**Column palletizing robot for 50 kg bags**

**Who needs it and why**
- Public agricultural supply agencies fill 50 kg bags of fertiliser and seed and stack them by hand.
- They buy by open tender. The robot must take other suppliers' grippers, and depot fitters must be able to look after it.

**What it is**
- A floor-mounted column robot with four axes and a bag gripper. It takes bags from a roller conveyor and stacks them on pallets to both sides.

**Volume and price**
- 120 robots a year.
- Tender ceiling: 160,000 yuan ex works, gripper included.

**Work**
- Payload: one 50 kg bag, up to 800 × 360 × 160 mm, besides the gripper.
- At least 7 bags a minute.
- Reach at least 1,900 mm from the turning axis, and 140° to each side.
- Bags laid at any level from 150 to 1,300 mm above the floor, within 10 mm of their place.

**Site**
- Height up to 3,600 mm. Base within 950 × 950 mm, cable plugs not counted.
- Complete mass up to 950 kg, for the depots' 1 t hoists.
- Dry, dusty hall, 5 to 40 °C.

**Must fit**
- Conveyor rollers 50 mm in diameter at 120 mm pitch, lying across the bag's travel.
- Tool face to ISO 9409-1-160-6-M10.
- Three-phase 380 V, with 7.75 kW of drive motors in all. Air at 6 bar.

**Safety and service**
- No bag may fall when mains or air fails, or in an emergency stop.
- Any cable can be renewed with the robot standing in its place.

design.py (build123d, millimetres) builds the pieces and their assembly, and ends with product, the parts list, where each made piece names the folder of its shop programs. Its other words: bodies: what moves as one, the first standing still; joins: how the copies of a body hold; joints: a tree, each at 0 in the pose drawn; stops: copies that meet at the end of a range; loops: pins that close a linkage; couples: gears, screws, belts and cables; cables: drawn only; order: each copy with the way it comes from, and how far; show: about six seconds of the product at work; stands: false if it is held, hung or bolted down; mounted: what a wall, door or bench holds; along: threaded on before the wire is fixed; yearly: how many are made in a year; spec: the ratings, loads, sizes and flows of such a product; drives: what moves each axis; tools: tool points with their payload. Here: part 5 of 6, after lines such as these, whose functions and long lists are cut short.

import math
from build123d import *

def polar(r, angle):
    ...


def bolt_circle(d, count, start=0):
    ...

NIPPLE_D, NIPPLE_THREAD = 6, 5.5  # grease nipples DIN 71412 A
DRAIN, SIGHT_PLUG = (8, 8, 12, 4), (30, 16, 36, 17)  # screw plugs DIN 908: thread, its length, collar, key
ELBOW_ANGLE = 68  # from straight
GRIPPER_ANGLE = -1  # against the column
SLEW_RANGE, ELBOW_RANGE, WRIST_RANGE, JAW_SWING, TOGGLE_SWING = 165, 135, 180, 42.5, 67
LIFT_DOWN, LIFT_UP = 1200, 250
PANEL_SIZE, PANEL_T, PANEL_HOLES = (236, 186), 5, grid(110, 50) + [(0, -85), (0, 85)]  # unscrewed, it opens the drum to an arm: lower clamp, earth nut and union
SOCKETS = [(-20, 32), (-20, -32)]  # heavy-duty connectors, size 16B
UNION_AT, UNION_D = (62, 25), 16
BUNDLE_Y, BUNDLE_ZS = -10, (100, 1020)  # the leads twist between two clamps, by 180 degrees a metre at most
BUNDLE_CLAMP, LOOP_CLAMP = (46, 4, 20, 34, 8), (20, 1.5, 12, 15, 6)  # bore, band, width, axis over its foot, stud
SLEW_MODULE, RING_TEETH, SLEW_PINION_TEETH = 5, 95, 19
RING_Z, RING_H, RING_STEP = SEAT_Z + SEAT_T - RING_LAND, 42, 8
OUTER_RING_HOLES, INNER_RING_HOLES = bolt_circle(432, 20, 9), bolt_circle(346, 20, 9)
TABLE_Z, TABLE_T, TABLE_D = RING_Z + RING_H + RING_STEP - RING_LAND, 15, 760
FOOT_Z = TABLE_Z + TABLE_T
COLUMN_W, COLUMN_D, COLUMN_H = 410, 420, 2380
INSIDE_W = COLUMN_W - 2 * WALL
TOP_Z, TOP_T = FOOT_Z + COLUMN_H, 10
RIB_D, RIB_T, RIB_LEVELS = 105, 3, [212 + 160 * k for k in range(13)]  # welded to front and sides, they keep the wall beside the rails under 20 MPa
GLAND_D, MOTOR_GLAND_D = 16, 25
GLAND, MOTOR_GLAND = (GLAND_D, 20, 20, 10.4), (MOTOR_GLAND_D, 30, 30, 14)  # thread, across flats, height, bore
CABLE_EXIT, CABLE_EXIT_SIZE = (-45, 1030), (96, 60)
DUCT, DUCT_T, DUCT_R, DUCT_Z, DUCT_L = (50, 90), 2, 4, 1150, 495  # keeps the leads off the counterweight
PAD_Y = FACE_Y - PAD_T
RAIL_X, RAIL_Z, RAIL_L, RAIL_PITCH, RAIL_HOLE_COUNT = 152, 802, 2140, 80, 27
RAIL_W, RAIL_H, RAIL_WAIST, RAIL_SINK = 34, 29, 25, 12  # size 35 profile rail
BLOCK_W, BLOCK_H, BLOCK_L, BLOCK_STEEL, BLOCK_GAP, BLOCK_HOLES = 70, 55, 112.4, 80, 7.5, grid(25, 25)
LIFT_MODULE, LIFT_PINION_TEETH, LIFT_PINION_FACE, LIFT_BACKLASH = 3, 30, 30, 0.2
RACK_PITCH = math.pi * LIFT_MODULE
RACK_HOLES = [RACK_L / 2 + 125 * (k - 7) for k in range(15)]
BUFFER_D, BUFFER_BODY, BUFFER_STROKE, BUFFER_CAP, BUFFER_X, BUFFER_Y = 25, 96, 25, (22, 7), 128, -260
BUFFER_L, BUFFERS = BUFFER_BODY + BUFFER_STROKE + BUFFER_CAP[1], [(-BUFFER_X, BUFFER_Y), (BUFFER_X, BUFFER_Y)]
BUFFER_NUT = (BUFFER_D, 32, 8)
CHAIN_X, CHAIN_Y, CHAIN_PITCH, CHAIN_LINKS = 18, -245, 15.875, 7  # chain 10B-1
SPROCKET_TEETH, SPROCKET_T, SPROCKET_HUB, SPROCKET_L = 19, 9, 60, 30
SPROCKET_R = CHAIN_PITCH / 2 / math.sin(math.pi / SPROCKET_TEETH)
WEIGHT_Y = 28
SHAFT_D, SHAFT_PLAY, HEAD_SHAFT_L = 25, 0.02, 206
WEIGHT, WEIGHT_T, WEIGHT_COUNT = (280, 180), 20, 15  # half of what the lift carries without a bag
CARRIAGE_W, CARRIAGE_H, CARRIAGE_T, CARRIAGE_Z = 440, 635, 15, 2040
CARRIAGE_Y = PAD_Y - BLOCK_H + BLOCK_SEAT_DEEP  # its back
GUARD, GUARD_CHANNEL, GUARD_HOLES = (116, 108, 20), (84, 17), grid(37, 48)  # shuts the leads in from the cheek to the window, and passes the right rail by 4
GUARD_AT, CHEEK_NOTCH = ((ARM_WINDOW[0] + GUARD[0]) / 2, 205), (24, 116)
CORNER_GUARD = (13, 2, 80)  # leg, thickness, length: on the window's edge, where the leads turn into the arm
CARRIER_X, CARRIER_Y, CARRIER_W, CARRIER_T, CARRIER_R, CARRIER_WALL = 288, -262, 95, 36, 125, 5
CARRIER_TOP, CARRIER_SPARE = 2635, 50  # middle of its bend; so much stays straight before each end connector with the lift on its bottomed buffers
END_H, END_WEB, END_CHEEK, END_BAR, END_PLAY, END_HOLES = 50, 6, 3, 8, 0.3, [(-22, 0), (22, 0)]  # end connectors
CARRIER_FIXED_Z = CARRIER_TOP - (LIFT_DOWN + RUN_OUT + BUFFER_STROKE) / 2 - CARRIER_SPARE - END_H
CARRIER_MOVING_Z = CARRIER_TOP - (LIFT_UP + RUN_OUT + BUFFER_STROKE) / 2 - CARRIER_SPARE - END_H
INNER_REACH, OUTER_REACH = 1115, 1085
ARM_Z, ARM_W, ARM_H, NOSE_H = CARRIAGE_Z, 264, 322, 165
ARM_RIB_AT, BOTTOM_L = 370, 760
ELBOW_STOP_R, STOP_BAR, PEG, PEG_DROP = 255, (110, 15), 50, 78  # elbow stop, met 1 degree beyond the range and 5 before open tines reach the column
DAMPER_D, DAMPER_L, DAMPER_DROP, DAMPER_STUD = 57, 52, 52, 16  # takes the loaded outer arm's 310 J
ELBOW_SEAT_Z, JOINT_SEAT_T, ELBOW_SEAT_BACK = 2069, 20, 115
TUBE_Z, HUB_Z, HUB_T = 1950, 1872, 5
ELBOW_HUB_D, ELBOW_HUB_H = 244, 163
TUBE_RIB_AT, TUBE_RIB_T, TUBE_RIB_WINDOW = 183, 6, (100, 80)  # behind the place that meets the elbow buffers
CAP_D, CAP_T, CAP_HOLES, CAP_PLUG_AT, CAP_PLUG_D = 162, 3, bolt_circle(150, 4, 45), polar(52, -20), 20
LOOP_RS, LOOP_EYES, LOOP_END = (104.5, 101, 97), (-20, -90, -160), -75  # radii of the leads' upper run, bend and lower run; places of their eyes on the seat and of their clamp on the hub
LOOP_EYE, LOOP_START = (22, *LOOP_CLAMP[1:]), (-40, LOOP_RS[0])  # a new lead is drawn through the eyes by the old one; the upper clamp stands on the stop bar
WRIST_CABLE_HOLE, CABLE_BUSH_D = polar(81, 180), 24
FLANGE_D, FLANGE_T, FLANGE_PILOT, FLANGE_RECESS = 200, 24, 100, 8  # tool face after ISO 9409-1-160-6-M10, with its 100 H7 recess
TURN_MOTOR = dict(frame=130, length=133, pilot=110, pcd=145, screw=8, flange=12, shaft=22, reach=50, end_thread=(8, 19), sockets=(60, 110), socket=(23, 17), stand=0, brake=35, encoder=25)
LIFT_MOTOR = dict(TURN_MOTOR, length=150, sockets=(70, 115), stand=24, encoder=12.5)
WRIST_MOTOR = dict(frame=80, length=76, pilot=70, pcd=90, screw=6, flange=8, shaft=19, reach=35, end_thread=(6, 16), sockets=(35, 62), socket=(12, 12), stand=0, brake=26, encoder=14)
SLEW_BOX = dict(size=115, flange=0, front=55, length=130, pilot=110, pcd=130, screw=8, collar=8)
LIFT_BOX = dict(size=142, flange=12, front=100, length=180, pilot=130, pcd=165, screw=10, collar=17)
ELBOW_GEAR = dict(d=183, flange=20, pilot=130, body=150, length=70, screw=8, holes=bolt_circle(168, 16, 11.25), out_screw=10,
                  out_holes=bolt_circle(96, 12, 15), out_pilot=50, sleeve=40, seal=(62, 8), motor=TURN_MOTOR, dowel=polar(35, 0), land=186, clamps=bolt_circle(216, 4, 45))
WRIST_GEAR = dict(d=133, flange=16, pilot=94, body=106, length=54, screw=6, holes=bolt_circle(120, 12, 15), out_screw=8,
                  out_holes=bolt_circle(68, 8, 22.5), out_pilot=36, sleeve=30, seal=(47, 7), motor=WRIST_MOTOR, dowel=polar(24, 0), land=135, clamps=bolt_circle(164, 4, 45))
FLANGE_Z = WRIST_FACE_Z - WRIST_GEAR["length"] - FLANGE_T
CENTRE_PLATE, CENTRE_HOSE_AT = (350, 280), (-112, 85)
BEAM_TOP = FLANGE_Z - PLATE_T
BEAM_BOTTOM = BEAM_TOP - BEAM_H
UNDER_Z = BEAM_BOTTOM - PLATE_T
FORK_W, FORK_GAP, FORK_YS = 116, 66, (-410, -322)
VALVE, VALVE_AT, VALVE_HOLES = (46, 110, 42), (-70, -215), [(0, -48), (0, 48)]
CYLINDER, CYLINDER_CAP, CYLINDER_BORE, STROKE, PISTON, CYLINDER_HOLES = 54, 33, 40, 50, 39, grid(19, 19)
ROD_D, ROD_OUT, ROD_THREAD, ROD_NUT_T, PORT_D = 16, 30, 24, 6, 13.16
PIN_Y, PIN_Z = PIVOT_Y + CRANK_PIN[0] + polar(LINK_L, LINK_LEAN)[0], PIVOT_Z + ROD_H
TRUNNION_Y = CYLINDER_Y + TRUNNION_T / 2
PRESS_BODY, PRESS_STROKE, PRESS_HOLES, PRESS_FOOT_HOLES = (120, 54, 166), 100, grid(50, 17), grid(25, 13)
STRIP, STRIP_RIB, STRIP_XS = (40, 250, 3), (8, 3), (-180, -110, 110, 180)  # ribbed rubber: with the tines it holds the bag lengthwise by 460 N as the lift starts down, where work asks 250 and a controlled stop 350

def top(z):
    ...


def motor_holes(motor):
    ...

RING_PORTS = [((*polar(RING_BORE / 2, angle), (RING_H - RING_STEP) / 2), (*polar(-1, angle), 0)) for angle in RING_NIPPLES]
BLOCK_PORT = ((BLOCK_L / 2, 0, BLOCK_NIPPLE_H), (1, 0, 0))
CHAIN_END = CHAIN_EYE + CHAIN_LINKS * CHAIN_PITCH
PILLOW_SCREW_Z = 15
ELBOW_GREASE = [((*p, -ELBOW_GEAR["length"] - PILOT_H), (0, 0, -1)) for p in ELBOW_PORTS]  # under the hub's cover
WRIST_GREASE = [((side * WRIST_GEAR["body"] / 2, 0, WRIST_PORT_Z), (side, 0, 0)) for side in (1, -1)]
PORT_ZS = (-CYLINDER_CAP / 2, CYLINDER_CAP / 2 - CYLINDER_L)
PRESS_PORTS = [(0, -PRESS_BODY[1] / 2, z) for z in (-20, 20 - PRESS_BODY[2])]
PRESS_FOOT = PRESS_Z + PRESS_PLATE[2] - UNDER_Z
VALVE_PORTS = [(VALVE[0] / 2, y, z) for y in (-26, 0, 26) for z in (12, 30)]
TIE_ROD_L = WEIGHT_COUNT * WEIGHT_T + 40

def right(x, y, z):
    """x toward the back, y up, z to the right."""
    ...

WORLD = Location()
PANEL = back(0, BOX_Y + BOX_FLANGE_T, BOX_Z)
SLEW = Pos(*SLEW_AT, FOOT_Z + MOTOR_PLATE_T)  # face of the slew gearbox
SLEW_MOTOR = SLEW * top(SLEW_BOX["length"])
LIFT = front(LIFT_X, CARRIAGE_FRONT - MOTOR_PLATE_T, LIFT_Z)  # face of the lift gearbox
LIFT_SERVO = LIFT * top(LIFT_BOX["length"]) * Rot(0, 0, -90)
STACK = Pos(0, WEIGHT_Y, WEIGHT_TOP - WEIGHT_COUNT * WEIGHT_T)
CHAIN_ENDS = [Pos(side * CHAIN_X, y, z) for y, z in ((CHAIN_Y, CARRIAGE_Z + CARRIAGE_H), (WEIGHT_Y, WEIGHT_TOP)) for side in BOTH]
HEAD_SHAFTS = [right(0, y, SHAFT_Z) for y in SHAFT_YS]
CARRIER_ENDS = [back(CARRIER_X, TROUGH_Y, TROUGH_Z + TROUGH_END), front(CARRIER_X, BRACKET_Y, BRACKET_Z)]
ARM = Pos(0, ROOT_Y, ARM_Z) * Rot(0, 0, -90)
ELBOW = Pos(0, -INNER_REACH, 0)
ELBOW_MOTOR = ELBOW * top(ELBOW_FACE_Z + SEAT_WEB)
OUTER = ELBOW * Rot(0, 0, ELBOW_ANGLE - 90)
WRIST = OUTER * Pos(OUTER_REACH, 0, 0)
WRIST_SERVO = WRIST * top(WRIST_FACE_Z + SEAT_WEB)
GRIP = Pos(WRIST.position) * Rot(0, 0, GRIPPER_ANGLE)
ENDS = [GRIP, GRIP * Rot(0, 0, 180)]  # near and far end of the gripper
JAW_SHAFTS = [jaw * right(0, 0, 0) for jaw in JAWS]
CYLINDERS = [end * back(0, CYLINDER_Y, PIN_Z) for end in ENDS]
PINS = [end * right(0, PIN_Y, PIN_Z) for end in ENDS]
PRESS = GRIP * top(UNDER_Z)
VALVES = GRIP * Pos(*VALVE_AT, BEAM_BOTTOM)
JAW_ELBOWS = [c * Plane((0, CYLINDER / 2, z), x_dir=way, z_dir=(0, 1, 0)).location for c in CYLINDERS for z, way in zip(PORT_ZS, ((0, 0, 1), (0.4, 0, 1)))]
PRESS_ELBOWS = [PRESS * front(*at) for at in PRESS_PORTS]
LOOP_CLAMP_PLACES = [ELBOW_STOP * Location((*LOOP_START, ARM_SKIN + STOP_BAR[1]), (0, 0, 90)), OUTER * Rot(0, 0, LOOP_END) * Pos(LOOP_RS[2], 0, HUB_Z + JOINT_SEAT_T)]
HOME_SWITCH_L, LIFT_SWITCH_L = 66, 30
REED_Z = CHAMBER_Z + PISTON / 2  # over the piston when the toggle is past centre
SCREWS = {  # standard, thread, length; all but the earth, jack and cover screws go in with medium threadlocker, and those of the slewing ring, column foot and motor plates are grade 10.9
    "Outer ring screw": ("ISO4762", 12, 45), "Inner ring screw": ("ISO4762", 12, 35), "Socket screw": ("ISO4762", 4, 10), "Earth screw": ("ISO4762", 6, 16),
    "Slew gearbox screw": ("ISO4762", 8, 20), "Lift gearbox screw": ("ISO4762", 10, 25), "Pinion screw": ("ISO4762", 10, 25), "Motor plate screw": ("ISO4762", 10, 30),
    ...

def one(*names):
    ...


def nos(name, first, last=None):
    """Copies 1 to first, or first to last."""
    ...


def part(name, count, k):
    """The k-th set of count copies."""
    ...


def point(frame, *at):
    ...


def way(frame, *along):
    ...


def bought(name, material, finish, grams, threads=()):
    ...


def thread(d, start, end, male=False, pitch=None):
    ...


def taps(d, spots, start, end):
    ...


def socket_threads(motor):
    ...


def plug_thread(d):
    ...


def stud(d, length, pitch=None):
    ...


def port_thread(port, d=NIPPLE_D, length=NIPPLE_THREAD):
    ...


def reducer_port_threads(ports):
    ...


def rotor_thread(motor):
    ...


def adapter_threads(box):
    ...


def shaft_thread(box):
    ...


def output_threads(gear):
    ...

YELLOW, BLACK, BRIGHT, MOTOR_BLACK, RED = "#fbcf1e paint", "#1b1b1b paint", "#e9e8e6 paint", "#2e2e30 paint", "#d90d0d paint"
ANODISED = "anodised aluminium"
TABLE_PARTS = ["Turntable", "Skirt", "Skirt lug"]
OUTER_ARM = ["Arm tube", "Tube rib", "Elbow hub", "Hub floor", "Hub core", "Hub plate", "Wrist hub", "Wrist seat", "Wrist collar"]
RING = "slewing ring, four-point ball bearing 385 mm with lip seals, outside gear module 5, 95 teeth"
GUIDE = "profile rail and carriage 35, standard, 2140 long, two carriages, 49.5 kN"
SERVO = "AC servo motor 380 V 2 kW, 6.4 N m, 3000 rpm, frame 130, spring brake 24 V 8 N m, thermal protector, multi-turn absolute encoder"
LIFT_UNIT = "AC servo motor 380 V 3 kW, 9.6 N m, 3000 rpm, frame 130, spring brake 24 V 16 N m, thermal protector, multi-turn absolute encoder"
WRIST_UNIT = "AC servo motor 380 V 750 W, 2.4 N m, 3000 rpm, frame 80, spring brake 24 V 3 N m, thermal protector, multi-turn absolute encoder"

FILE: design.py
SLEW_GEARBOX = "planetary gearbox 115, 40:1, 260 N m rated and 470 N m accelerating, splined shaft in taper roller bearings for 9.2 kN"
LIFT_GEARBOX = "planetary gearbox 142, 15:1, 450 N m"
ELBOW_REDUCER = "cycloidal reducer 183 mm, 121:1, 600 N m, main bearings 2000 N m and 4000 N m in an emergency stop"
WRIST_REDUCER = "cycloidal reducer 133 mm, 81:1, 245 N m, main bearings 780 N m"
JAW_CYLINDER, PRESS_CYLINDER = "air cylinder ISO 15552 40 x 50, magnetic, cushioned, 754 N pushing and 633 N pulling at 6 bar", "guided air cylinder 40 x 100, 754 N at 6 bar"
PILLOW = "plummer block with ball bearing insert, bore 25, 14 kN, set screw locking"
CABLE_CARRIER = "closed cable carrier 26 x 85 inside, radius 125, 1380 long, with two end connectors"
G14 = 1.337

BOUGHT = {
    **{name: {"bought": f"{standard} M{d}x{length}", **({"finish": "zinc steel"} if name == "Blanking screw" else {})} for name, (standard, d, length) in SCREWS.items()},
    **{name: {"bought": "ISO7089 M10"} for name in ("Motor plate washer", "Pillow washer", "Pinch washer")}, "Beam washer": {"bought": "ISO7089 M8"},
    "Tie rod": {"bought": f"ROD M16x{TIE_ROD_L}"}, "Tie rod nut": {"bought": "ISO4032 M16"}, "Chain lock nut": {"bought": "ISO4035 M12"}, "Rod nut": {"bought": "ISO4035 M12x1.25"},
    "Earth nut": {"bought": "ISO4032 M6"}, "Jack lock nut": {"bought": "ISO4032 M6"}, "Rest lock nut": {"bought": "ISO4035 M16"},
    "Earth lug": bought("bare ring terminal 6 mm2, M6", "copper, tinned", "tin", 2.1), "Earth lock washer": bought("split lock washer for M6, square section, pressed flat", "spring steel", "zinc steel", 0.6),
    "Shoe washer": bought("heavy washer DIN 7349 M6, 6.4 x 17 x 3", "steel", "zinc steel", 4.6),
    "Switch lock nut": bought("lock nut M12 x 1 for proximity switches", "brass", "nickel", 5, [thread(12, (0, 0, 0), (0, 0, 4), pitch=1)]),
    **{name: {"bought": "ISO2338 10x24"} for name in ("Foot dowel", "Root dowel", "Tool dowel")}, "Output dowel": {"bought": "ISO2338 6x16"}, "Pin clip": {"bought": "DIN6799 12"},
    "Elbow O-ring": {"bought": f"ORING {ELBOW_GEAR['pilot'] + 2}x2"}, "Wrist O-ring": {"bought": f"ORING {WRIST_GEAR['pilot'] + 2}x2"},
    "Slewing ring gear": bought(RING, "alloy steel 42CrMo4", "blackened steel", 17100),
    "Slewing inner ring": bought(RING, "alloy steel 42CrMo4", "blackened steel", 14500, taps(12, INNER_RING_HOLES, RING_H, RING_H - 26) + [port_thread(port) for port in RING_PORTS]),
    "Rail": bought(GUIDE, "bearing steel", "ground steel", 13480), "Rail cap": bought("closing cap for profile rail 35, 14 x 3.3", "aluminium", "aluminium", 1.3),
    "Runner block": bought(GUIDE, "bearing steel", "blackened steel", 1450, taps(8, BLOCK_HOLES, BLOCK_H, BLOCK_H - 12) + [port_thread(BLOCK_PORT)]),
    "Rack": bought("rack module 3, 29 x 29, cut to 1904, hardened and ground", "steel C45", "blackened steel", 10900),
    "Lift pinion": bought("pinion module 3, 30 teeth, bore 32 with keyway, hardened and ground", "case-hardening steel 16MnCr5", "ground steel", 1660),
    "Servo stator": bought(SERVO, "aluminium", MOTOR_BLACK, 5000, socket_threads(TURN_MOTOR)),
    "Servo rotor": bought(SERVO, "steel", "bright steel", 2400, rotor_thread(TURN_MOTOR)), "Servo brake": bought(SERVO, "steel", MOTOR_BLACK, 1600), "Servo encoder": bought(SERVO, "aluminium", MOTOR_BLACK, 300),
    "Lift servo stator": bought(LIFT_UNIT, "aluminium", MOTOR_BLACK, 6400, socket_threads(LIFT_MOTOR)), "Lift servo rotor": bought(LIFT_UNIT, "steel", "bright steel", 2900, rotor_thread(LIFT_MOTOR)),
    "Lift servo brake": bought(LIFT_UNIT, "steel", MOTOR_BLACK, 1900), "Lift servo encoder": bought(LIFT_UNIT, "aluminium", MOTOR_BLACK, 250),
    "Wrist servo stator": bought(WRIST_UNIT, "aluminium", MOTOR_BLACK, 1500, socket_threads(WRIST_MOTOR)),
    "Wrist servo rotor": bought(WRIST_UNIT, "steel", "bright steel", 700, rotor_thread(WRIST_MOTOR)), "Wrist servo brake": bought(WRIST_UNIT, "steel", MOTOR_BLACK, 600),
    "Wrist servo encoder": bought(WRIST_UNIT, "aluminium", MOTOR_BLACK, 120),
    "Motor plug": bought("keyed angle plug M23 for servo motors, 630 V 30 A, with brake contacts", "zinc", MOTOR_BLACK, 120, plug_thread(TURN_MOTOR["socket"][0])),
    "Encoder plug": bought("keyed angle plug M17, 12 poles, screened", "zinc", MOTOR_BLACK, 60, plug_thread(TURN_MOTOR["socket"][1])),
    "Wrist motor plug": bought("angle plug M12, M-coded, 6 poles, 630 V 8 A", "zinc", MOTOR_BLACK, 25, plug_thread(WRIST_MOTOR["socket"][0])),
    "Wrist encoder plug": bought("angle plug M12, A-coded, 8 poles, screened", "zinc", MOTOR_BLACK, 25, plug_thread(WRIST_MOTOR["socket"][1])),
    "Slew gearbox": bought(SLEW_GEARBOX, "steel", MOTOR_BLACK, 5200, adapter_threads(SLEW_BOX) + taps(8, motor_holes(SLEW_BOX), 0, 18)),
    "Slew gearbox output": bought(SLEW_GEARBOX, "steel", "bright steel", 2000, shaft_thread(SLEW_BOX)), "Slew gearbox input": bought(SLEW_GEARBOX, "steel", "bright steel", 500),
    "Lift gearbox": bought(LIFT_GEARBOX, "steel", MOTOR_BLACK, 8000, adapter_threads(LIFT_BOX)),
    "Lift gearbox flange": bought(LIFT_GEARBOX, "steel", "#e07f1e paint", 1800, taps(10, motor_holes(LIFT_BOX), 0, LIFT_BOX["flange"])),
    "Lift gearbox output": bought(LIFT_GEARBOX, "steel", "bright steel", 3800, shaft_thread(LIFT_BOX)), "Lift gearbox input": bought(LIFT_GEARBOX, "steel", "bright steel", 500),
    "Elbow reducer case": bought(ELBOW_REDUCER, "cast iron", "blackened steel", 3400), "Elbow reducer input": bought(ELBOW_REDUCER, "steel", "bright steel", 500),
    "Elbow reducer output": bought(ELBOW_REDUCER, "steel", "blackened steel", 5500, output_threads(ELBOW_GEAR) + reducer_port_threads(ELBOW_GREASE)),
    "Wrist reducer case": bought(WRIST_REDUCER, "cast iron", "blackened steel", 1700, reducer_port_threads(WRIST_GREASE)), "Wrist reducer input": bought(WRIST_REDUCER, "steel", "bright steel", 220),
    "Wrist reducer output": bought(WRIST_REDUCER, "steel", "blackened steel", 2000, output_threads(WRIST_GEAR)),
    "Elbow shaft seal": bought("radial shaft seal 40 x 62 x 8, NBR", "rubber NBR", "black rubber", 20), "Wrist shaft seal": bought("radial shaft seal 30 x 47 x 7, NBR", "rubber NBR", "black rubber", 11),

    "Sprocket": bought("sprocket 10B-1, 19 teeth, bore 25, keyway 8", "steel C45", "blackened steel", 780, [thread(6, (SPROCKET_HUB / 2, 0, 19), (16, 0, 19))]),
    "Chain end": bought("roller chain 10B-1 with tension bolt M12, 22 kN", "steel", "blackened steel", 200, [thread(12, (0, 0, 0), (0, 0, -18), True), thread(12, (0, 0, 0), (0, 0, 13), True)]),
    "Pillow block": bought(PILLOW, "cast iron", "green paint", 700), "Pillow block ring": bought(PILLOW, "bearing steel", "bright steel", 110, [thread(6, (16.85, 0, PILLOW_SCREW_Z), (SHAFT_D / 2, 0, PILLOW_SCREW_Z))]),
    "Sprocket key": bought("parallel key DIN6885 A 8 x 7 x 25", "steel C45", "bright steel", 10), "Crank key": bought("parallel key DIN6885 A 8 x 7 x 32", "steel C45", "bright steel", 13),
    "Lever key": bought("parallel key DIN6885 AB 6 x 6 x 18", "steel C45", "bright steel", 4.7),
    "Cable carrier": bought(CABLE_CARRIER, "PA6-GF30", "#38383a plastic", 1900), "Carrier end": bought(CABLE_CARRIER, "zinc", "#38383a paint", 220, taps(4, END_HOLES, 0, -END_WEB)),
    "Edge guard": bought("rubber edge guard for 4 mm plate, 300 long", "rubber EPDM", "black rubber", 8), "Notch guard": bought("rubber edge guard for 4 mm plate, 70 long", "rubber EPDM", "black rubber", 2),
    "Corner guard": bought("self-adhesive rubber corner guard 15 x 15 x 2, 80 long", "rubber EPDM", "black rubber", 5),
    "Lift buffer": bought("hydraulic shock absorber M25 x 1.5, stroke 25, self-compensating, 150 J", "steel", "blackened steel", 300,
                          [thread(BUFFER_D, (0, 0, -BUFFER_L), (0, 0, BUFFER_BODY - BUFFER_L), True, 1.5)]),
    "Buffer lock nut": bought("lock nut M25 x 1.5 for shock absorbers", "steel", "blackened steel", 24, [thread(BUFFER_D, (0, 0, 0), (0, 0, BUFFER_NUT[2]), pitch=1.5)]),
    "Elbow buffer": bought("profile damper 57 x 52 of co-polyester elastomer with stud M12, 340 J in an emergency stop", "TPE", "black plastic", 110, stud(12, DAMPER_STUD)),
    "Grease nipple": bought("grease nipple DIN 71412 A M6 x 1", "steel", "zinc steel", 3, stud(NIPPLE_D, NIPPLE_THREAD)),
    "Drain plug": bought("screw plug DIN 908 M8 x 1", "steel", "zinc steel", 5, stud(*DRAIN[:2], 1)), "Sight plug": bought("screw plug DIN 908 M30 x 1.5", "steel", "zinc steel", 100, stud(*SIGHT_PLUG[:2], 1.5)),
    "Bundle clamp": bought("rubber-lined hinged clamp for 46 mm with stud M8", "steel", "zinc steel", 70, stud(BUNDLE_CLAMP[4], BUNDLE_CLAMP[4])),
    "Loop clamp": bought("hinged cable clamp for 20 mm with stud M6", "PA6", "black plastic", 5, stud(LOOP_CLAMP[4], LOOP_CLAMP[4])),
    "Loop eye": bought("cable guide eye, bore 22, with stud M6", "PA6", "black plastic", 5, stud(LOOP_EYE[4], LOOP_EYE[4])),
    "Hub liner": bought("self-adhesive nylon slide tape 0.5 x 96, 700 long", "PA6", "white plastic", 38),
    "Cable bush": bought("flanged rubber bush for a 24 mm hole, bore 20", "rubber EPDM", "black rubber", 2),
    "Base socket": bought("heavy-duty connector size 16B, bulkhead housing, male modules: 12 contacts 690 V 40 A and 12 contacts 10 A, with earth", "aluminium", "grey paint", 260),
    "Signal socket": bought("heavy-duty connector size 16B, bulkhead housing, female insert: 72 crimp contacts 250 V 10 A for 0.14 to 2.5 mm2", "aluminium", "grey paint", 240),
    "Air union": bought("bulkhead push-in union M16 x 1.5, 8 mm tube, 10 bar", "brass", "nickel", 35, [thread(16, (0, 0, 0), (0, 0, -18), True, 1.5)]),
    "Cable gland": bought("cable gland M16 x 1.5, cable 4 to 10 mm, nylon, IP68", "PA6", "black plastic", 8, [thread(16, (0, 0, 0), (0, 0, -8), True, 1.5)]),
    "Motor gland": bought("cable gland M25 x 1.5, cable 9 to 17 mm, nylon, IP68", "PA6", "black plastic", 20, stud(MOTOR_GLAND_D, 8, 1.5)),
    "Home switch": bought("inductive proximity switch M12, long, 4 mm, 24 V", "brass", "nickel", 40, [thread(12, (0, 0, 0), (0, 0, HOME_SWITCH_L), True, 1)]),
    "Overtravel switch": bought("inductive proximity switch M12, short, 4 mm, 24 V", "brass", "nickel", 22, [thread(12, (0, 0, 0), (0, 0, LIFT_SWITCH_L), True, 1)]),
    "Reed switch": bought("cylinder reed switch 24 V with clamp screw", "PA6", "black plastic", 5),
    "Cap plug": bought("blanking plug M20 x 1.5", "brass", "nickel", 12, [thread(CAP_PLUG_D, (0, 0, 0), (0, 0, -6), True, 1.5)]),
    "Slot nut": bought("T-slot nut for profile, slot 8, M8, steel", "mild steel", "zinc steel", 12.6, [thread(8, (0, 0, 1.2), (0, 0, -6.4))]),
    "Jaw cylinder": bought(JAW_CYLINDER, "aluminium", ANODISED, 650, taps(6, CYLINDER_HOLES, 0, -16) + [thread(PORT_D, (0, CYLINDER / 2, z), (0, CYLINDER / 2 - 10, z), pitch=G14) for z in PORT_ZS]),
    "Jaw cylinder rod": bought(JAW_CYLINDER, "chromed steel C45", "chrome", 285, [thread(12, (0, 0, ROD_OUT), (0, 0, ROD_OUT + ROD_THREAD), True, 1.25)]),
    "Trunnion flange": bought("trunnion flange ISO 15552, size 40", "steel", "blackened steel", 390),
    "Clevis pin": bought("headed pin 16 x 94 with groove, hardened to 60 HRC and ground as a needle raceway", "bearing steel", "ground steel", 165), "Crank pin": bought("hardened clevis pin 16 x 42 with groove", "steel", "zinc steel", 83),
    "Link bush": bought("plain bush 16 x 18 x 8, steel-backed, PTFE-lined", "steel", "bronze", 3.3),
    "Toggle roller": bought("needle track roller RNA2201-2RS, 16 x 32 x 11.8, crowned, sealed and greased for life, 6 kN static", "bearing steel", "ground steel", 52),
    "Roller spacer": bought("plastic spacer 16.2 x 24 x 12.7", "acetal (POM)", "white plastic", 4.4), "Thrust washer": bought("plastic thrust washer 16.2 x 24 x 1", "acetal (POM)", "white plastic", 0.4),
    "Hanger bush": bought("flanged plain bush 25 x 28 x 12", "sintered bronze", "bronze", 16),
    "Jaw bush": bought("sintered bronze flanged bush 25 x 32 x 25", "sintered bronze", "bronze", 70), "Trunnion bush": bought("flanged plain bush 16 x 18 x 12", "sintered bronze", "bronze", 8),
    "Press cylinder": bought(PRESS_CYLINDER, "aluminium", ANODISED, 1700, taps(8, PRESS_HOLES, 0, -18) + [thread(PORT_D, at, (at[0], at[1] + 8, at[2]), pitch=G14) for at in PRESS_PORTS]),
    "Press cylinder slide": bought(PRESS_CYLINDER, "chromed steel C45", "chrome", 1200, taps(6, PRESS_FOOT_HOLES, PRESS_FOOT, PRESS_FOOT + 12)),
    "Air elbow": bought("one-piece brass elbow fitting G1/4 for 6 mm air tube", "brass", "nickel", 20, [thread(PORT_D, (0, 0, 0), (0, 0, -6.5), True, G14)]),
    "Valve island": bought("valve island 24 V, 1 W a coil, 10 bar: inlet check valve, three bistable 5/2 valves, one of them with regulator, pilot-operated check valves and pressure switch, flow controls, two sensor inputs",
                           "aluminium", ANODISED, 560)}

UPWARD, DOWNWARD, FORE, AFT, RIGHTWARD, LEFTWARD = [0, 0, 1], [0, 0, -1], [0, -1, 0], [0, 1, 0], [1, 0, 0], [-1, 0, 0]
JAW_NAMES, PIN_RINGS = ("near", "far"), ("Roller spacer", "Toggle roller", "Thrust washer")


def jaw_copies(k):
    return [*[c for name in ("Jaw shaft", "Crank key", "Crank", "Crank set screw", "Crank pin", "Tine bar", "Baffle") for c in part(name, 1, k)], f"Pin clip-{k + 3}",
            *[c for name in ("Lever key", "Lever", "Lever washer", "Lever screw", "Pinch washer", "Pinch screw", "Bar set screw") for c in part(name, 2, k)],
            *part("Tine", 6, k), *part("Tine set screw", 6, k), *part("Baffle screw", 4, k)]


BODIES = {
    "pedestal": [],
    "column": [*one(*TABLE_PARTS, "Foot plate", "Column left side", "Column right side", "Column front", "Column back", "Top plate", "Rack pad", "Weight rest", "Cable duct", "Slewing inner ring",
                    "Hatch cover", "Sight plug", "Home switch", "Switch lock nut", "Setting bar", "Slew motor plate", "Slew gearbox", "Servo stator", "Servo brake", "Servo encoder", "Motor plug", "Encoder plug", "Motor gland",
                    "Head plate", "Hood wrap", "Hood left side", "Hood right side", "Carrier trough", "Carrier end", "Edge guard", "Rack"), "Bundle clamp-2",
               *nos("Column rib", len(RIB_LEVELS)), *nos("Apron", 2), *nos("Rail pad", 2), *nos("Buffer seat", 2), *nos("Lift buffer", 4), *nos("Buffer lock nut", 4), *nos("Overtravel flag", 2), *nos("Weight guide", 2),
               *nos("Rest jack", 2), *nos("Rest lock nut", 2), *nos("Setting bar screw", 2),
               *nos("Inner ring screw", 20), *nos("Foot screw", 8), *nos("Foot dowel", 2), *nos("Grease nipple", 3), *nos("Hatch screw", 6), *nos("Cable gland", 2), *nos("Slew gearbox screw", 4),
               *nos("Motor plate washer", 4), *nos("Motor plate screw", 4), *nos("Motor screw", 4), *nos("Rail", 2), *nos("Rail screw", 2 * RAIL_HOLE_COUNT), *nos("Rail cap", 2 * RAIL_HOLE_COUNT),
               *nos("Rack screw", len(RACK_HOLES)), *nos("Head plate screw", 4), *nos("Pillow block", 4), *nos("Pillow washer", 8), *nos("Pillow screw", 8), *nos("Hood screw", 4), *nos("Bracket screw", 3), *nos("Carrier screw", 2)],
    "carrier loop": one("Cable carrier"),
    "slew pinion": one("Slew gearbox output", "Slew pinion", "Pinion washer", "Pinion screw"),
    "slew rotor": one("Servo rotor", "Slew gearbox input"),
    **{f"{name} sprockets": [*part("Head shaft", 1, k), *[c for n in ("Sprocket key", "Sprocket", "Sprocket set screw", "Pillow block ring", "Pillow set screw") for c in part(n, 2, k)]] for k, name in enumerate(("front", "rear"))},
    "counterweight": [*nos("Weight end plate", 2), *nos("Weight plate", WEIGHT_COUNT - 2), *nos("Tie rod", 2), *nos("Tie rod nut", 4), *nos("Weight shoe", 4), *nos("Shoe washer", 8), *nos("Shoe screw", 8),
                      *nos("Chain end", 3, 4), *nos("Chain lock nut", 3, 4)],
    "inner arm": [*one("Carriage plate", "Left cheek", "Right cheek", "Chain anchor", "Overtravel switch", "Lift motor plate", "Lift gearbox flange", "Lift gearbox", "Lift servo stator",
                       "Lift servo brake", "Lift servo encoder", "Push block", "Root flange", "Root bar", "Arm nose", "Arm top", "Arm bottom", "Arm rib", "Elbow seat", "Stop bar", "Stop peg", "Nameplate",
                       "Lead guard", "Corner guard", "Arm bulkhead", "Notch guard", "Arm cover", "Loop clamp",
                       "Elbow reducer case", "Elbow shaft seal", "Elbow O-ring"), "Servo stator-2", "Servo brake-2", "Servo encoder-2", "Carrier bracket-1", "Carrier end-2", "Switch lock nut-2",
                  "Motor gland-2", "Cable gland-3", *nos("Encoder plug", 2, 3), *nos("Elbow buffer", 2), *nos("Loop eye", 3), *nos("Grease nipple", 4, 7), *nos("Guard screw", 4), *nos("Arm cover screw", 4),
                  *nos("Runner block", 4), *nos("Stop block", 4), *nos("Block screw", 16), *nos("Anchor screw", 2), *nos("Chain end", 2), *nos("Chain lock nut", 2), *nos("Lift gearbox screw", 4),
                  *nos("Motor plate washer", 5, 8), *nos("Motor plate screw", 5, 8), *nos("Motor screw", 5, 12), *nos("Motor plug", 2, 3), *nos("Push block screw", 2), *nos("Jack screw", 2), *nos("Jack lock nut", 2),
                  *nos("Bracket screw", 4, 5), *nos("Carrier screw", 3, 4), *nos("Root dowel", 2), *nos("Root screw", 8), *nos("Arm side", 2), *nos("Elbow case screw", 16)],
    "lift pinion": [*one("Lift gearbox output", "Lift pinion"), "Pinion washer-2", "Pinion screw-2"],
    "lift rotor": one("Lift servo rotor", "Lift gearbox input"),
    "elbow rotor": ["Servo rotor-2", *one("Elbow reducer input", "Elbow draw bolt")],
    "outer arm": [*one(*OUTER_ARM, "Elbow reducer output", "Output dowel", "Hub liner", "Hub cover", "Wrist cap", "Cap plug", "Wrist reducer case", "Wrist shaft seal", "Wrist O-ring",
                       "Wrist servo stator", "Wrist servo brake", "Wrist servo encoder", "Wrist motor plug", "Wrist encoder plug"), "Loop clamp-2", *nos("Grease nipple", 8, 9), *nos("Drain plug", 2),
                  *nos("Elbow output screw", 12), *nos("Hub cover screw", 3), *nos("Cap screw", 4), *nos("Blanking screw", 2), *nos("Wrist case screw", 12), *nos("Wrist motor screw", 4), *nos("Cable bush", 2)],
    "wrist rotor": one("Wrist servo rotor", "Wrist reducer input", "Wrist draw bolt"),
    "gripper": [*one("Wrist reducer output", "Tool flange", "Tool dowel", "Centre plate", "Centring ring", "Bridge plate", "Press cylinder", "Valve island"), "Output dowel-2", "Cable bush-3",
                *nos("Wrist output screw", 8), *nos("Tool screw", 6), *nos("Beam", 2), *nos("Slot nut", 16), *nos("Beam washer", 16), *nos("Beam screw", 16), *nos("Press cylinder screw", 4),
                *nos("Cross plate", 2), *nos("Valve screw", 2), *nos("Bearing block", 4), *nos("Jaw bush", 4), *nos("Bearing block screw", 8), *nos("Cylinder hanger", 4), *nos("Trunnion bush", 4),
                *nos("Hanger bush", 4), *nos("Hanger screw", 8), *nos("Air elbow", 5, 6)],
    "press plate": [*one("Press cylinder slide", "Press plate"), *nos("Press strip", len(STRIP_XS)), *nos("Press plate screw", 4)],
    **{f"{name} jaw": jaw_copies(k) for k, name in enumerate(JAW_NAMES)},
    **{f"{name} barrel": [*part("Jaw cylinder", 1, k), *part("Trunnion flange", 1, k), *part("Reed switch", 1, k), *part("Trunnion screw", 4, k), *part("Air elbow", 2, k)] for k, name in enumerate(JAW_NAMES)},
    **{f"{name} rod": [*[c for n in ("Jaw cylinder rod", "Rod nut", "Crosshead", "Clevis pin", "Pin clip") for c in part(n, 1, k)], *[c for n in PIN_RINGS for c in part(n, 2, k)]] for k, name in enumerate(JAW_NAMES)},
    **{f"{name} links": [*part("Toggle link", 2, k), *part("Link bush", 4, k)] for k, name in enumerate(JAW_NAMES)}}


def welds(piece, *others):
    """MAG fillet welds; the hood is TIG welded."""
    return [[other, piece, "weld"] for other in others]


SIDES, RIBS = one("Column left side", "Column right side"), nos("Column rib", len(RIB_LEVELS))
JOINS = [
    *welds("Floor plate-1", "Drum-1", *nos("Gusset", 4)), *welds("Drum-1", *one("Ring seat", "Drum lug", "Lead bar", "Connector box"), *nos("Gusset", 4)), *welds("Connector box-1", "Connector flange-1"),
    *welds("Drum-1", *nos("Drum rib", 4)), *welds("Ring seat-1", "Drum lug-1", *nos("Drum rib", 4)), *welds("Turntable-1", *one("Skirt", "Skirt lug")), *welds("Skirt-1", "Skirt lug-1"),
    *welds("Foot plate-1", *SIDES, *one("Column front", "Column back", "Apron")), *welds("Apron-1", *nos("Buffer seat", 2)),
    *welds("Column front-1", *SIDES, *RIBS, *nos("Rail pad", 2), "Rack pad-1", *nos("Buffer seat", 2)),
    *[join for k, side in enumerate(SIDES) for join in welds(side, *one("Column back", "Top plate", "Weight rest"), *RIBS, *nos("Apron", 2), f"Weight guide-{k + 1}")],
    *welds(SIDES[1], "Cable duct-1", *nos("Overtravel flag", 2)),
    *welds("Top plate-1", "Column front-1", "Column back-1", "Apron-2"), *welds("Hood wrap-1", *one("Hood left side", "Hood right side")),
    *welds("Carriage plate-1", *one("Left cheek", "Right cheek"), *nos("Stop block", 4)),
    *[join for side in nos("Arm side", 2) for join in welds(side, *one("Root flange", "Root bar", "Arm nose", "Arm top", "Arm bottom", "Arm rib", "Arm bulkhead", "Elbow seat", "Stop bar"))],
    *welds("Stop peg-1", *one("Stop bar", "Arm bottom")), *welds("Arm bulkhead-1", *one("Elbow seat", "Arm bottom", "Arm top")),
    *welds("Root flange-1", *one("Root bar", "Arm top", "Arm bottom")), *welds("Arm nose-1", *one("Elbow seat", "Arm top")),
    *welds("Elbow hub-1", *one("Hub floor", "Arm tube")), *welds("Hub core-1", *one("Hub floor", "Hub plate")), *welds("Arm tube-1", "Tube rib-1"),
    *welds("Wrist hub-1", *one("Wrist seat", "Wrist collar", "Arm tube")),
    *[[lever, f"Jaw shaft-{k + 1}", "clamp"] for k in (0, 1) for lever in part("Lever", 2, k)],
    ["Notch guard-1", "Arm bulkhead-1", "snap"], ["Corner guard-1", "Carriage plate-1", "glue"],
    ["Edge guard-1", SIDES[1], "snap"], ["Nameplate-1", "Arm side-1", "glue"], ["Hub liner-1", "Elbow hub-1", "glue"],
    *[[rubber, "Press plate-1", "glue"] for rubber in nos("Press strip", len(STRIP_XS))], ["Centring ring-1", "Centre plate-1", "press"],
    # seals, dowels, caps and bushes are sold over size for H7 bores, and are drawn at their nominal size
    ["Elbow shaft seal-1", "Elbow seat-1", "press"], ["Wrist shaft seal-1", "Wrist seat-1", "press"],
    *[[dowel, "Carriage plate-1", "press"] for dowel in nos("Root dowel", 2)], ["Tool dowel-1", "Tool flange-1", "press"],
    *[[dowel, "Turntable-1", "press"] for dowel in nos("Foot dowel", 2)], *[[cap, f"Rail-{k + 1}", "press"] for k in (0, 1) for cap in part("Rail cap", RAIL_HOLE_COUNT, k)],
    ["Output dowel-1", "Elbow reducer output-1", "press"], ["Output dowel-2", "Wrist reducer output-1", "press"],
    *[[f"Cable bush-{k + 1}", plate, "press"] for k, plate in enumerate(one("Wrist seat", "Wrist seat", "Centre plate"))],
    *[[f"Jaw bush-{k}", f"Bearing block-{k}", "press"] for k in range(1, 5)], *[[f"{bush}-{k}", f"Cylinder hanger-{k}", "press"] for bush in ("Trunnion bush", "Hanger bush") for k in range(1, 5)],
    *[[bush, f"Toggle link-{k + 1}", "press"] for k in range(4) for bush in part("Link bush", 2, k)],
    *[[clip, pin, "snap"] for clip, pin in zip(nos("Pin clip", 4), nos("Clevis pin", 2) + nos("Crank pin", 2))], *[[f"Reed switch-{k}", f"Jaw cylinder-{k}", "clamp"] for k in (1, 2)]]


def joint(name, kind, on, frame, axis=(0, 0, 1), span=None, moves=None):
    return {"name": name, "type": kind, "on": on, "moves": moves or name, "at": point(frame, 0, 0, 0), "axis": way(frame, *axis), **({"range": span} if span else {})}


JOINTS = [
    joint("slew", "hinge", "pedestal", top(TABLE_Z - RING_H / 2), span=[-SLEW_RANGE, SLEW_RANGE], moves="column"),
    joint("lift", "slide", "column", Pos(0, PAD_Y - RAIL_H, CARRIAGE_Z + CARRIAGE_H / 2), span=[-LIFT_DOWN, LIFT_UP], moves="inner arm"),
    joint("elbow", "hinge", "inner arm", ELBOW * top(ARM_Z), span=[-ELBOW_RANGE - ELBOW_ANGLE, ELBOW_RANGE - ELBOW_ANGLE], moves="outer arm"),
    joint("wrist", "hinge", "outer arm", WRIST * top(HUB_Z - WRIST_GEAR["length"] / 2), span=[-WRIST_RANGE, WRIST_RANGE], moves="gripper"),
    joint("slew pinion", "hinge", "column", SLEW), joint("slew rotor", "hinge", "column", SLEW_MOTOR),
    joint("lift pinion", "hinge", "inner arm", LIFT), joint("lift rotor", "hinge", "inner arm", LIFT_SERVO),
    joint("elbow rotor", "hinge", "inner arm", ELBOW_MOTOR), joint("wrist rotor", "hinge", "outer arm", WRIST_SERVO),
    joint("front sprockets", "hinge", "column", HEAD_SHAFTS[0]), joint("rear sprockets", "hinge", "column", HEAD_SHAFTS[1]),
    joint("counterweight", "slide", "column", STACK, span=[-LIFT_UP, LIFT_DOWN]),
    joint("carrier loop", "slide", "column", CARRIER_ENDS[0], (0, 1, 0), [-LIFT_DOWN / 2, LIFT_UP / 2]),
    joint("press plate", "slide", "gripper", PRESS * top(-PRESS_BODY[2]), (0, 0, -1), [0, PRESS_STROKE]),
    *[j for k, name in enumerate(JAW_NAMES) for j in (
        joint(f"{name} jaw", "hinge", "gripper", JAW_SHAFTS[k], span=[0, JAW_SWING]),
        joint(f"{name} barrel", "hinge", "gripper", ENDS[k] * right(0, TRUNNION_Y, PIN_Z), span=[-6, 6]),
        joint(f"{name} rod", "slide", f"{name} barrel", CYLINDERS[k], span=[-STROKE, 0]),
        joint(f"{name} links", "hinge", f"{name} rod", PINS[k], span=[0, TOGGLE_SWING]))]]

COUPLES = [
    {"follows": "slew pinion", "drive": "slew", "ratio": RING_TEETH / SLEW_PINION_TEETH, "between": one("Slew pinion", "Slewing ring gear")},
    {"follows": "slew rotor", "drive": "slew pinion", "ratio": 40, "between": one("Slew gearbox input", "Slew gearbox output"), "unit": True},
    {"follows": "lift pinion", "drive": "lift", "ratio": 360 / RACK_PITCH / LIFT_PINION_TEETH, "between": one("Lift pinion", "Rack")},
    {"follows": "lift rotor", "drive": "lift pinion", "ratio": 15, "between": one("Lift gearbox input", "Lift gearbox output"), "unit": True},
    {"follows": "elbow rotor", "drive": "elbow", "ratio": 121, "between": one("Elbow reducer input", "Elbow reducer output"), "unit": True},
    {"follows": "wrist rotor", "drive": "wrist", "ratio": 81, "between": one("Wrist reducer input", "Wrist reducer output"), "unit": True},
    {"follows": "counterweight", "drive": "lift", "ratio": -1, "cable": True},  # by two roller chains
    {"follows": "carrier loop", "drive": "lift", "ratio": 0.5, "cable": True}]  # the carrier's own links pull its loop along

DRIVES = [
    {"joint": "slew", "by": one("Servo stator", "Servo rotor"), "rated": 1140, "peak": 2000, "speed": 90, "brake": True},
    {"joint": "lift", "by": one("Lift servo stator", "Lift servo rotor"), "rated": 2990, "peak": 8000, "speed": 900, "brake": True},
    {"joint": "elbow", "by": ["Servo stator-2", "Servo rotor-2"], "rated": 600, "peak": 1500, "speed": 120, "brake": True},
    {"joint": "wrist", "by": one("Wrist servo stator", "Wrist servo rotor"), "rated": 150, "peak": 450, "speed": 200, "brake": True},
    *[{"joint": f"{name} rod", "by": [f"Jaw cylinder-{k + 1}", f"Jaw cylinder rod-{k + 1}"], "rated": 540, "peak": 633, "speed": 200} for k, name in enumerate(JAW_NAMES)],
    {"joint": "press plate", "by": one("Press cylinder", "Press cylinder slide"), "rated": 430, "peak": 503, "speed": 300}]  # its regulator is set to 4 bar


def via(body, frame, at, along):
    size = math.hypot(*along)
    return [body, point(frame, *at), way(frame, *[v / size for v in along])]


def coil(body, frame, r, angles, heights):
    """Points on a level or gently falling arc about the frame's z."""
    count, sense = math.ceil(abs(angles[1] - angles[0]) / 60), math.copysign(90, angles[1] - angles[0])
    steps = [(angles[0] + (angles[1] - angles[0]) * k / count, heights[0] + (heights[1] - heights[0]) * k / count) for k in range(count + 1)]
    return [via(body, frame, (*polar(r, a), z), (*polar(1, a + sense), 0)) for a, z in steps]


def cable(d, finish, *points):
    return {"d": d, "finish": finish, "through": list(points)}


# Leads in the order in which they lie in the carrier, from the column outward; then those that stay below it
CARRIED = {"air": 8, "gripper": 6, "wrist encoder": 6, "wrist motor": 8.5, "elbow encoder": 7, "elbow motor": 11.5, "lift motor": 13.5, "lift encoder": 7, "overtravel": 4}
LEADS = {**CARRIED, "slew motor": 11.5, "slew encoder": 7, "home": 4}
LEAD_GAP = 1.2
POWER, SIGNALS = [name for name in LEADS if "motor" in name], [name for name in LEADS if "motor" not in name and name != "air"]
BUNDLE = {**dict(zip(("lift motor", "slew motor", "elbow motor"), bolt_circle(15.2, 3, 60))),  # along the slew axis, the thin leads lie round the three thick ones
          **dict(zip(("home", "slew encoder", "air", "gripper", "wrist encoder", "wrist motor", "elbow encoder", "overtravel", "lift encoder"), bolt_circle(36, 9, 160)))}
BUNDLE_LOW, BUNDLE_HIGH, BUNDLE_BEND = BUNDLE_ZS[0] - BUNDLE_CLAMP[2] / 2, BUNDLE_ZS[1] + BUNDLE_CLAMP[2] / 2, 58
BIGHT, JACKET = (-150, 175, 125), "black rubber"


def lane(name, names):
    """How far a lead lies from the middle of a flat row."""
    widths = [LEADS[n] + LEAD_GAP for n in names]
    return sum(widths[:names.index(name)]) + widths[names.index(name)] / 2 - sum(widths) / 2


def from_base(name):
    """From the connector panel in a bight that lets the panel be laid aside, under the lower clamp and up the slew axis, where the bundle twists."""
    row, socket = (POWER, SOCKETS[1]) if name in POWER else (SIGNALS, SOCKETS[0])
    start = (*UNION_AT, PANEL_T - 18) if name == "air" else (socket[0] + lane(name, row), socket[1], PANEL_T - 20)
    x, y = BUNDLE[name]
    return [via("pedestal", PANEL, start, DOWNWARD), via("pedestal", PANEL, (start[0], start[1], -80), DOWNWARD),
            via("pedestal", WORLD, (x + BIGHT[0], BIGHT[1], BIGHT[2] + y), (0, -1, -1)), via("pedestal", WORLD, (x, BUNDLE_Y + BUNDLE_BEND, BUNDLE_LOW - BUNDLE_BEND + y), FORE),
            via("pedestal", WORLD, (x, BUNDLE_Y + y, BUNDLE_LOW), UPWARD), via("column", WORLD, (x, BUNDLE_Y + y, BUNDLE_HIGH), UPWARD)]


def to_foot(name):
    """Over the upper clamp and down again, for what stands on the turntable."""
    x, y = BUNDLE[name]
    return [*from_base(name), via("column", WORLD, (-BUNDLE_BEND, BUNDLE_Y + y, BUNDLE_HIGH + BUNDLE_BEND + x), LEFTWARD),
            via("column", WORLD, (-2 * BUNDLE_BEND - x, BUNDLE_Y + y, BUNDLE_HIGH), DOWNWARD)]


def through_carrier(name):
    """Up the duct beside the counterweight, out of the column and over the carrier's loop."""
    shift, exit_z, rear = lane(name, list(CARRIED)), FOOT_Z + CABLE_EXIT[1], CARRIER_Y + 2 * CARRIER_R
    x, y, inside = CARRIER_X + shift, CABLE_EXIT[0] - shift, INSIDE_W / 2 - 40
    return [*from_base(name), via("column", WORLD, (inside - 65, y, BUNDLE_HIGH + BUNDLE_BEND - BUNDLE[name][0] / 2), RIGHTWARD),
            via("column", WORLD, (inside, y, DUCT_Z), UPWARD), via("column", WORLD, (inside, y, exit_z + inside - COLUMN_W / 2), UPWARD),
            via("column", WORLD, (COLUMN_W / 2, y, exit_z), RIGHTWARD), via("column", WORLD, (x, y, exit_z + x - COLUMN_W / 2), UPWARD),
            via("column", WORLD, (x, rear, CARRIER_FIXED_Z), UPWARD), via("carrier loop", WORLD, (x, rear, CARRIER_TOP), UPWARD),
            via("carrier loop", WORLD, (x, CARRIER_Y + CARRIER_R, CARRIER_TOP + CARRIER_R), FORE), via("carrier loop", WORLD, (x, CARRIER_Y, CARRIER_TOP), DOWNWARD),
            via("inner arm", WORLD, (x, CARRIER_Y, CARRIER_MOVING_Z), DOWNWARD)]


GUARDED, ARM_BEND = [name for name in CARRIED if name != "overtravel"], 45
GUARD_Y, GUARD_XS = CARRIAGE_Y + (CORNER_GUARD[1] + GUARD_CHANNEL[1]) / 2, [GUARD_AT[0] + side * (GUARD[0] / 2 + 6) for side in (1, -1)]
ARM_LANE_X = GUARD_XS[1] - ARM_BEND


def arm_lane(name):
    """The height at which a lead enters the arm."""
    return CARRIAGE_Z + GUARD_AT[1] - lane(name, GUARDED)


def into_arm(name):
    """Through the guard behind the carriage plate, and round the lined edge of its window."""
    x, z = CARRIER_X + lane(name, list(CARRIED)), arm_lane(name)
    return [*through_carrier(name), via("inner arm", WORLD, (x, CARRIER_Y, z + x - GUARD_XS[0]), DOWNWARD), *[via("inner arm", WORLD, (end, GUARD_Y, z), LEFTWARD) for end in GUARD_XS],
            via("inner arm", WORLD, (ARM_LANE_X, GUARD_Y - ARM_BEND, z), FORE)]


def to_plug(body, place, socket):
    return via(body, place, (1.4 * socket, 0, socket), LEFTWARD)


def through_gland(body, place, gland=GLAND):
    return [via(body, place, (0, 0, z), UPWARD) for z in (-12, gland[2] + 2)]


JOINT_LEADS = {"air": (-4.2, 3.6), "gripper": (-3.2, -3.6), "wrist encoder": (3.2, -3.6), "wrist motor": (4.2, 3.6)}  # two by two in the rolling loop: outward, and away from the middle of its bend
LOOP_ZS, LOOP_TURN = (ELBOW_SEAT_Z - LOOP_CLAMP[3], HUB_Z + JOINT_SEAT_T + LOOP_CLAMP[3]), -204  # its bend has a radius of 73.5, which is 8.6 times the thickest lead


def loop_bend(r, bend):
    """Half a turn downward, laid against the hub's wall."""
    points = []
    for share in (45, 90, 135):
        rise, ahead = polar(bend, share)
        angle, (level, fall) = LOOP_TURN - math.degrees(ahead / r), polar(1, share)
        points.append(via("inner arm", ELBOW, (*polar(r, angle), sum(LOOP_ZS) / 2 + rise), (*polar(level, angle - 90), -fall)))
    return points


def into_outer_arm(name):
    """Clamped on the stop bar, through the eyes under the elbow seat, in a rolling loop down the lined hub, clamped on its floor, and out of its window into the tube."""
    out, away = JOINT_LEADS[name]
    upper, middle, lower = [r + out for r in LOOP_RS]
    high, low = LOOP_ZS[0] + away, LOOP_ZS[1] - away
    arm, side, stations = ELBOW_ANGLE - 90, lane(name, list(JOINT_LEADS)), (0, *LOOP_EYES)
    return [*into_arm(name), via("inner arm", ARM, (ARM_RIB_AT / 2, 15 + out, 190 + away), (1, 0, -0.6)), via("inner arm", ARM, (ARM_RIB_AT, 45 + out, 70 + away), (1, 0.4, -0.5)),
            *[via("inner arm", LOOP_CLAMP_PLACES[0], (out, y, LOOP_CLAMP[3] + away), FORE) for y in (LOOP_CLAMP[2], -STOP_BAR[0] / 2)],
            via("inner arm", ELBOW, (upper, ELBOW_SEAT_BACK + 10, high), FORE),
            *[p for run in zip(stations, stations[1:]) for p in coil("inner arm", ELBOW, upper, run, (high, high))[:-1]],
            coil("inner arm", ELBOW, upper, (LOOP_EYES[-1], LOOP_TURN), (high, high))[0], coil("inner arm", ELBOW, middle, (LOOP_EYES[-1], LOOP_TURN), (high, high))[-1],
            *loop_bend(middle, (high - low) / 2), *coil("outer arm", ELBOW, lower, (LOOP_TURN, arm + LOOP_END), (low, low)), coil("outer arm", OUTER, lower, (LOOP_END, -35), (low, low + 5))[-1],
            via("outer arm", OUTER, (ELBOW_HUB_D / 2 + 4, 4 - 1.4 * out, low + 16), (1, 0.9, 0.2)), via("outer arm", OUTER, (TUBE_RIB_AT, 26 - 1.4 * out, low + 28), (1, 0, 0.15)),
            via("outer arm", OUTER, (OUTER_REACH / 3, -side, TUBE_Z), RIGHTWARD)]


def to_valves(name, r, side):
    """Down through the wrist seat, in a slack coil round the reducer, and under the centre plate to the valve island."""
    x, hose = WRIST_CABLE_HOLE[0], math.degrees(math.atan2(CENTRE_HOSE_AT[1], CENTRE_HOSE_AT[0]))
    turned_by = GRIPPER_ANGLE + 90 - ELBOW_ANGLE
    return [*into_outer_arm(name), via("outer arm", WRIST, (x - 40, side, HUB_Z + 70), RIGHTWARD), via("outer arm", WRIST, (x - side, 0, HUB_Z + JOINT_SEAT_T + 6), DOWNWARD),
            via("outer arm", WRIST, (x - side, 0, HUB_Z - 1), DOWNWARD), *coil("outer arm", WRIST, r, (200, 450), (HUB_Z - 27, HUB_Z - 32)),
            *coil("gripper", GRIP, r, (510 - turned_by, 720 + hose - 55), (HUB_Z - 35, HUB_Z - 45)),
            via("gripper", GRIP, (CENTRE_HOSE_AT[0] + 22, CENTRE_HOSE_AT[1] + 8 + side, FLANGE_Z + FLANGE_T + 7), (-1, -0.35, 0)),
            via("gripper", GRIP, (CENTRE_HOSE_AT[0] - 2, CENTRE_HOSE_AT[1] + side, FLANGE_Z), DOWNWARD), via("gripper", GRIP, (CENTRE_HOSE_AT[0], CENTRE_HOSE_AT[1] + side, BEAM_TOP), DOWNWARD),
            via("gripper", GRIP, (CENTRE_HOSE_AT[0] + 10 + side, 30, BEAM_BOTTOM + 30), FORE), via("gripper", VALVES, (2 * side, VALVE[1] / 2 - 17, 30), FORE)]


def from_valve(k):
    x, y, z = VALVE_PORTS[k]
    return via("gripper", VALVES, (x + 5, y, z), RIGHTWARD)


def to_elbow(body, place):
    return via(body, place, (18, 0, 13), LEFTWARD)


HOSE_Z = BEAM_BOTTOM + 30
HOSES = [[from_valve(0), via("gripper", GRIP, (-4, FORK_YS[1] + 8, HOSE_Z - 20), FORE), to_elbow("near barrel", JAW_ELBOWS[0])],
         [from_valve(1), via("gripper", GRIP, (-8, -280, HOSE_Z), FORE), via("gripper", GRIP, (-24, -400, HOSE_Z - 8), FORE), to_elbow("near barrel", JAW_ELBOWS[1])],
         [from_valve(4), via("gripper", GRIP, (-8, -150, HOSE_Z - 12), AFT), via("gripper", GRIP, (0, -FORK_YS[1] - 8, HOSE_Z - 20), AFT), to_elbow("far barrel", JAW_ELBOWS[2])],
         [from_valve(5), via("gripper", GRIP, (-8, -150, HOSE_Z), AFT), via("gripper", GRIP, (24, 400, HOSE_Z - 8), AFT), to_elbow("far barrel", JAW_ELBOWS[3])],
         *[[from_valve(2 + k), via("gripper", GRIP, (30 + 15 * k, -150, HOSE_Z - 18 * (1 - k)), AFT), via("gripper", GRIP, (70 + 10 * k, -90, UNDER_Z + 15), (0, 0.5, -1)),
            to_elbow("gripper", PRESS_ELBOWS[k])] for k in (0, 1)]]

REED_LEADS = [[via(f"{name} barrel", CYLINDERS[k], (CYLINDER / 2 - 1.5, 0, REED_Z + 12.5), (0.6, 0, 1)), via("gripper", ENDS[k], (-FORK_W / 2 - 8, FORK_YS[0], HOSE_Z - 40), (0, 1, 1)),
               via("gripper", ENDS[k], (VALVE_AT[0], FORK_YS[1], HOSE_Z), AFT), via("gripper", VALVES, (0, (2 * k - 1) * (VALVE[1] / 2 - 17), 38), (0, 1 - 2 * k, 0))]
              for k, name in enumerate(JAW_NAMES)]
CHAINS = [[via("inner arm", CHAIN_ENDS[k], (0, 0, CHAIN_END), UPWARD), via("column", WORLD, (x, CHAIN_Y, TOP_Z), UPWARD),
           *[p for shaft, angles in zip(HEAD_SHAFTS, ((180, 90), (90, 0))) for p in coil("column", shaft, SPROCKET_R, angles, (x, x))],
           via("column", WORLD, (x, WEIGHT_Y, TOP_Z), DOWNWARD), via("counterweight", CHAIN_ENDS[k + 2], (0, 0, CHAIN_END), DOWNWARD)]
          for k, x in enumerate((-CHAIN_X, CHAIN_X))]

# Supply: the cabinet stands apart, on 3 x 380 V, 16 A, with four servo drives and their braking resistor, a 24 V 8 A supply and a two-channel safety relay with delayed contacts.
# In work the controller plans slew and elbow together, by a model of the arm with its coupling and Coriolis torques, and slows the whole move to the first limit that it meets:
#   1400 N m on the slew (280 N m on its gearbox, 6.3 of its shaft's 9.2 kN) and 900 N m on the elbow; 3 m/s at the tool and, with a bag, 5 m/s2 (250 N against a grip of 460);
#   It ends each slew from the same side, which takes the 2.3 mm of backlash at full reach out of the bag's place.
# Stop buttons, gate switches and the lift's overtravel switch make a stop of category 1 (SS1): the drives brake along the path, with up to 1700 N m on the slew and 7 m/s2 at the bag,
#   in 0.6 s and 25 degrees; after 0.8 s the relay takes off their torque and the 24 V of all four spring brakes. If a drive trips or the mains fail, the windings are left open
#   and the brakes alone stop the robot: 1600 N m on the slew (26 degrees; 8.5 kN on the shaft, with the gearbox's friction), 970 N m on the elbow (18 degrees),
#   240 N m on the wrist and 5300 N on the lift. The bag then slips 25 mm at most along its 600 of tines.
#   Over the seat's groove, the last 30 degrees at each end, the home switch makes the slew's drive watch its braking ramp.
#   Keep-out zone: every part of the gripper, open or shut, stays 520 from the slew axis below the turntable's top, and 400 above it.
#     Up to 120 degrees of fold the wrist is free; from there to the end of the elbow's range the zone limits the wrist's angle and the lift's depth.
# Two size 16B connectors end the cabinet's cables at the base, one with pins and one with sleeves.
#   380 V, lower connector, 12 contacts of 40 A and 8 of its 12 of 10 A: slew and elbow motors 2 kW, 5 A, 15 A peak, 4 x 1.5 mm2; lift motor 3 kW, 7.5 A, 22 A peak, 4 x 2.5 mm2;
#     wrist motor 750 W, 2 A, 6 A peak, 4 x 0.75 mm2. Each screened lead has a pair for the brake (24 V, 0.5 to 0.9 A, from its drive's brake output), and its earth core bonds its link.
#   5 V, 0.2 A each, upper connector, 28 of its 72 contacts: the four absolute encoders, each by a screened cable of six cores to its drive, which also brings back the thermal protector.
#   24 V, upper connector, 18 contacts: home switch to the slew's drive and overtravel switch to the safety relay (10 mA each);
#     the gripper lead (12 x 0.14 mm2) takes six valve outputs (40 mA each) and brings back two reed switches, which say that the toggles are past centre,
#     and the press's pressure switch; without all three the robot doesn't lift.
#   Air, 6 bar, from the cabinet's filter and regulator: union, 8 mm tube to the valve island, 6 mm tubes to both ports of each cylinder.
#     Without air or current the toggles keep the jaws shut, and the press's bistable valve and check valves keep it down, so a stop neither drops nor throws the bag.
#     Lead and tube unplug at the valve island when the gripper is changed.
#   The leads are torsion-rated and made for carriers; their plugs are crimped on after threading. They are also tied at both ends of the duct, the carrier and the lead guard,
#     and beside each bush; the ties are left out
#   A lead is renewed with the robot standing: its four clamps lie behind the connector panel, the hatch, the arm's cover and the hub's cover.
#   Earth: from the lower connector to a ring lug on the earth screw.
# Grease: raceway by two nipples behind the hatch; ring gear by the nipple on the turntable; runner blocks and pillow blocks by their own; rack and chains by brush; both reducers by nipple and drain plug;
#   the toggles' needle rollers are sealed for life.
LEAD_KINDS, ELBOW_LEAD_XS = list(zip(("motor", "encoder"), (MOTOR_GLAND, GLAND), TURN_MOTOR["socket"])), (70, 56)
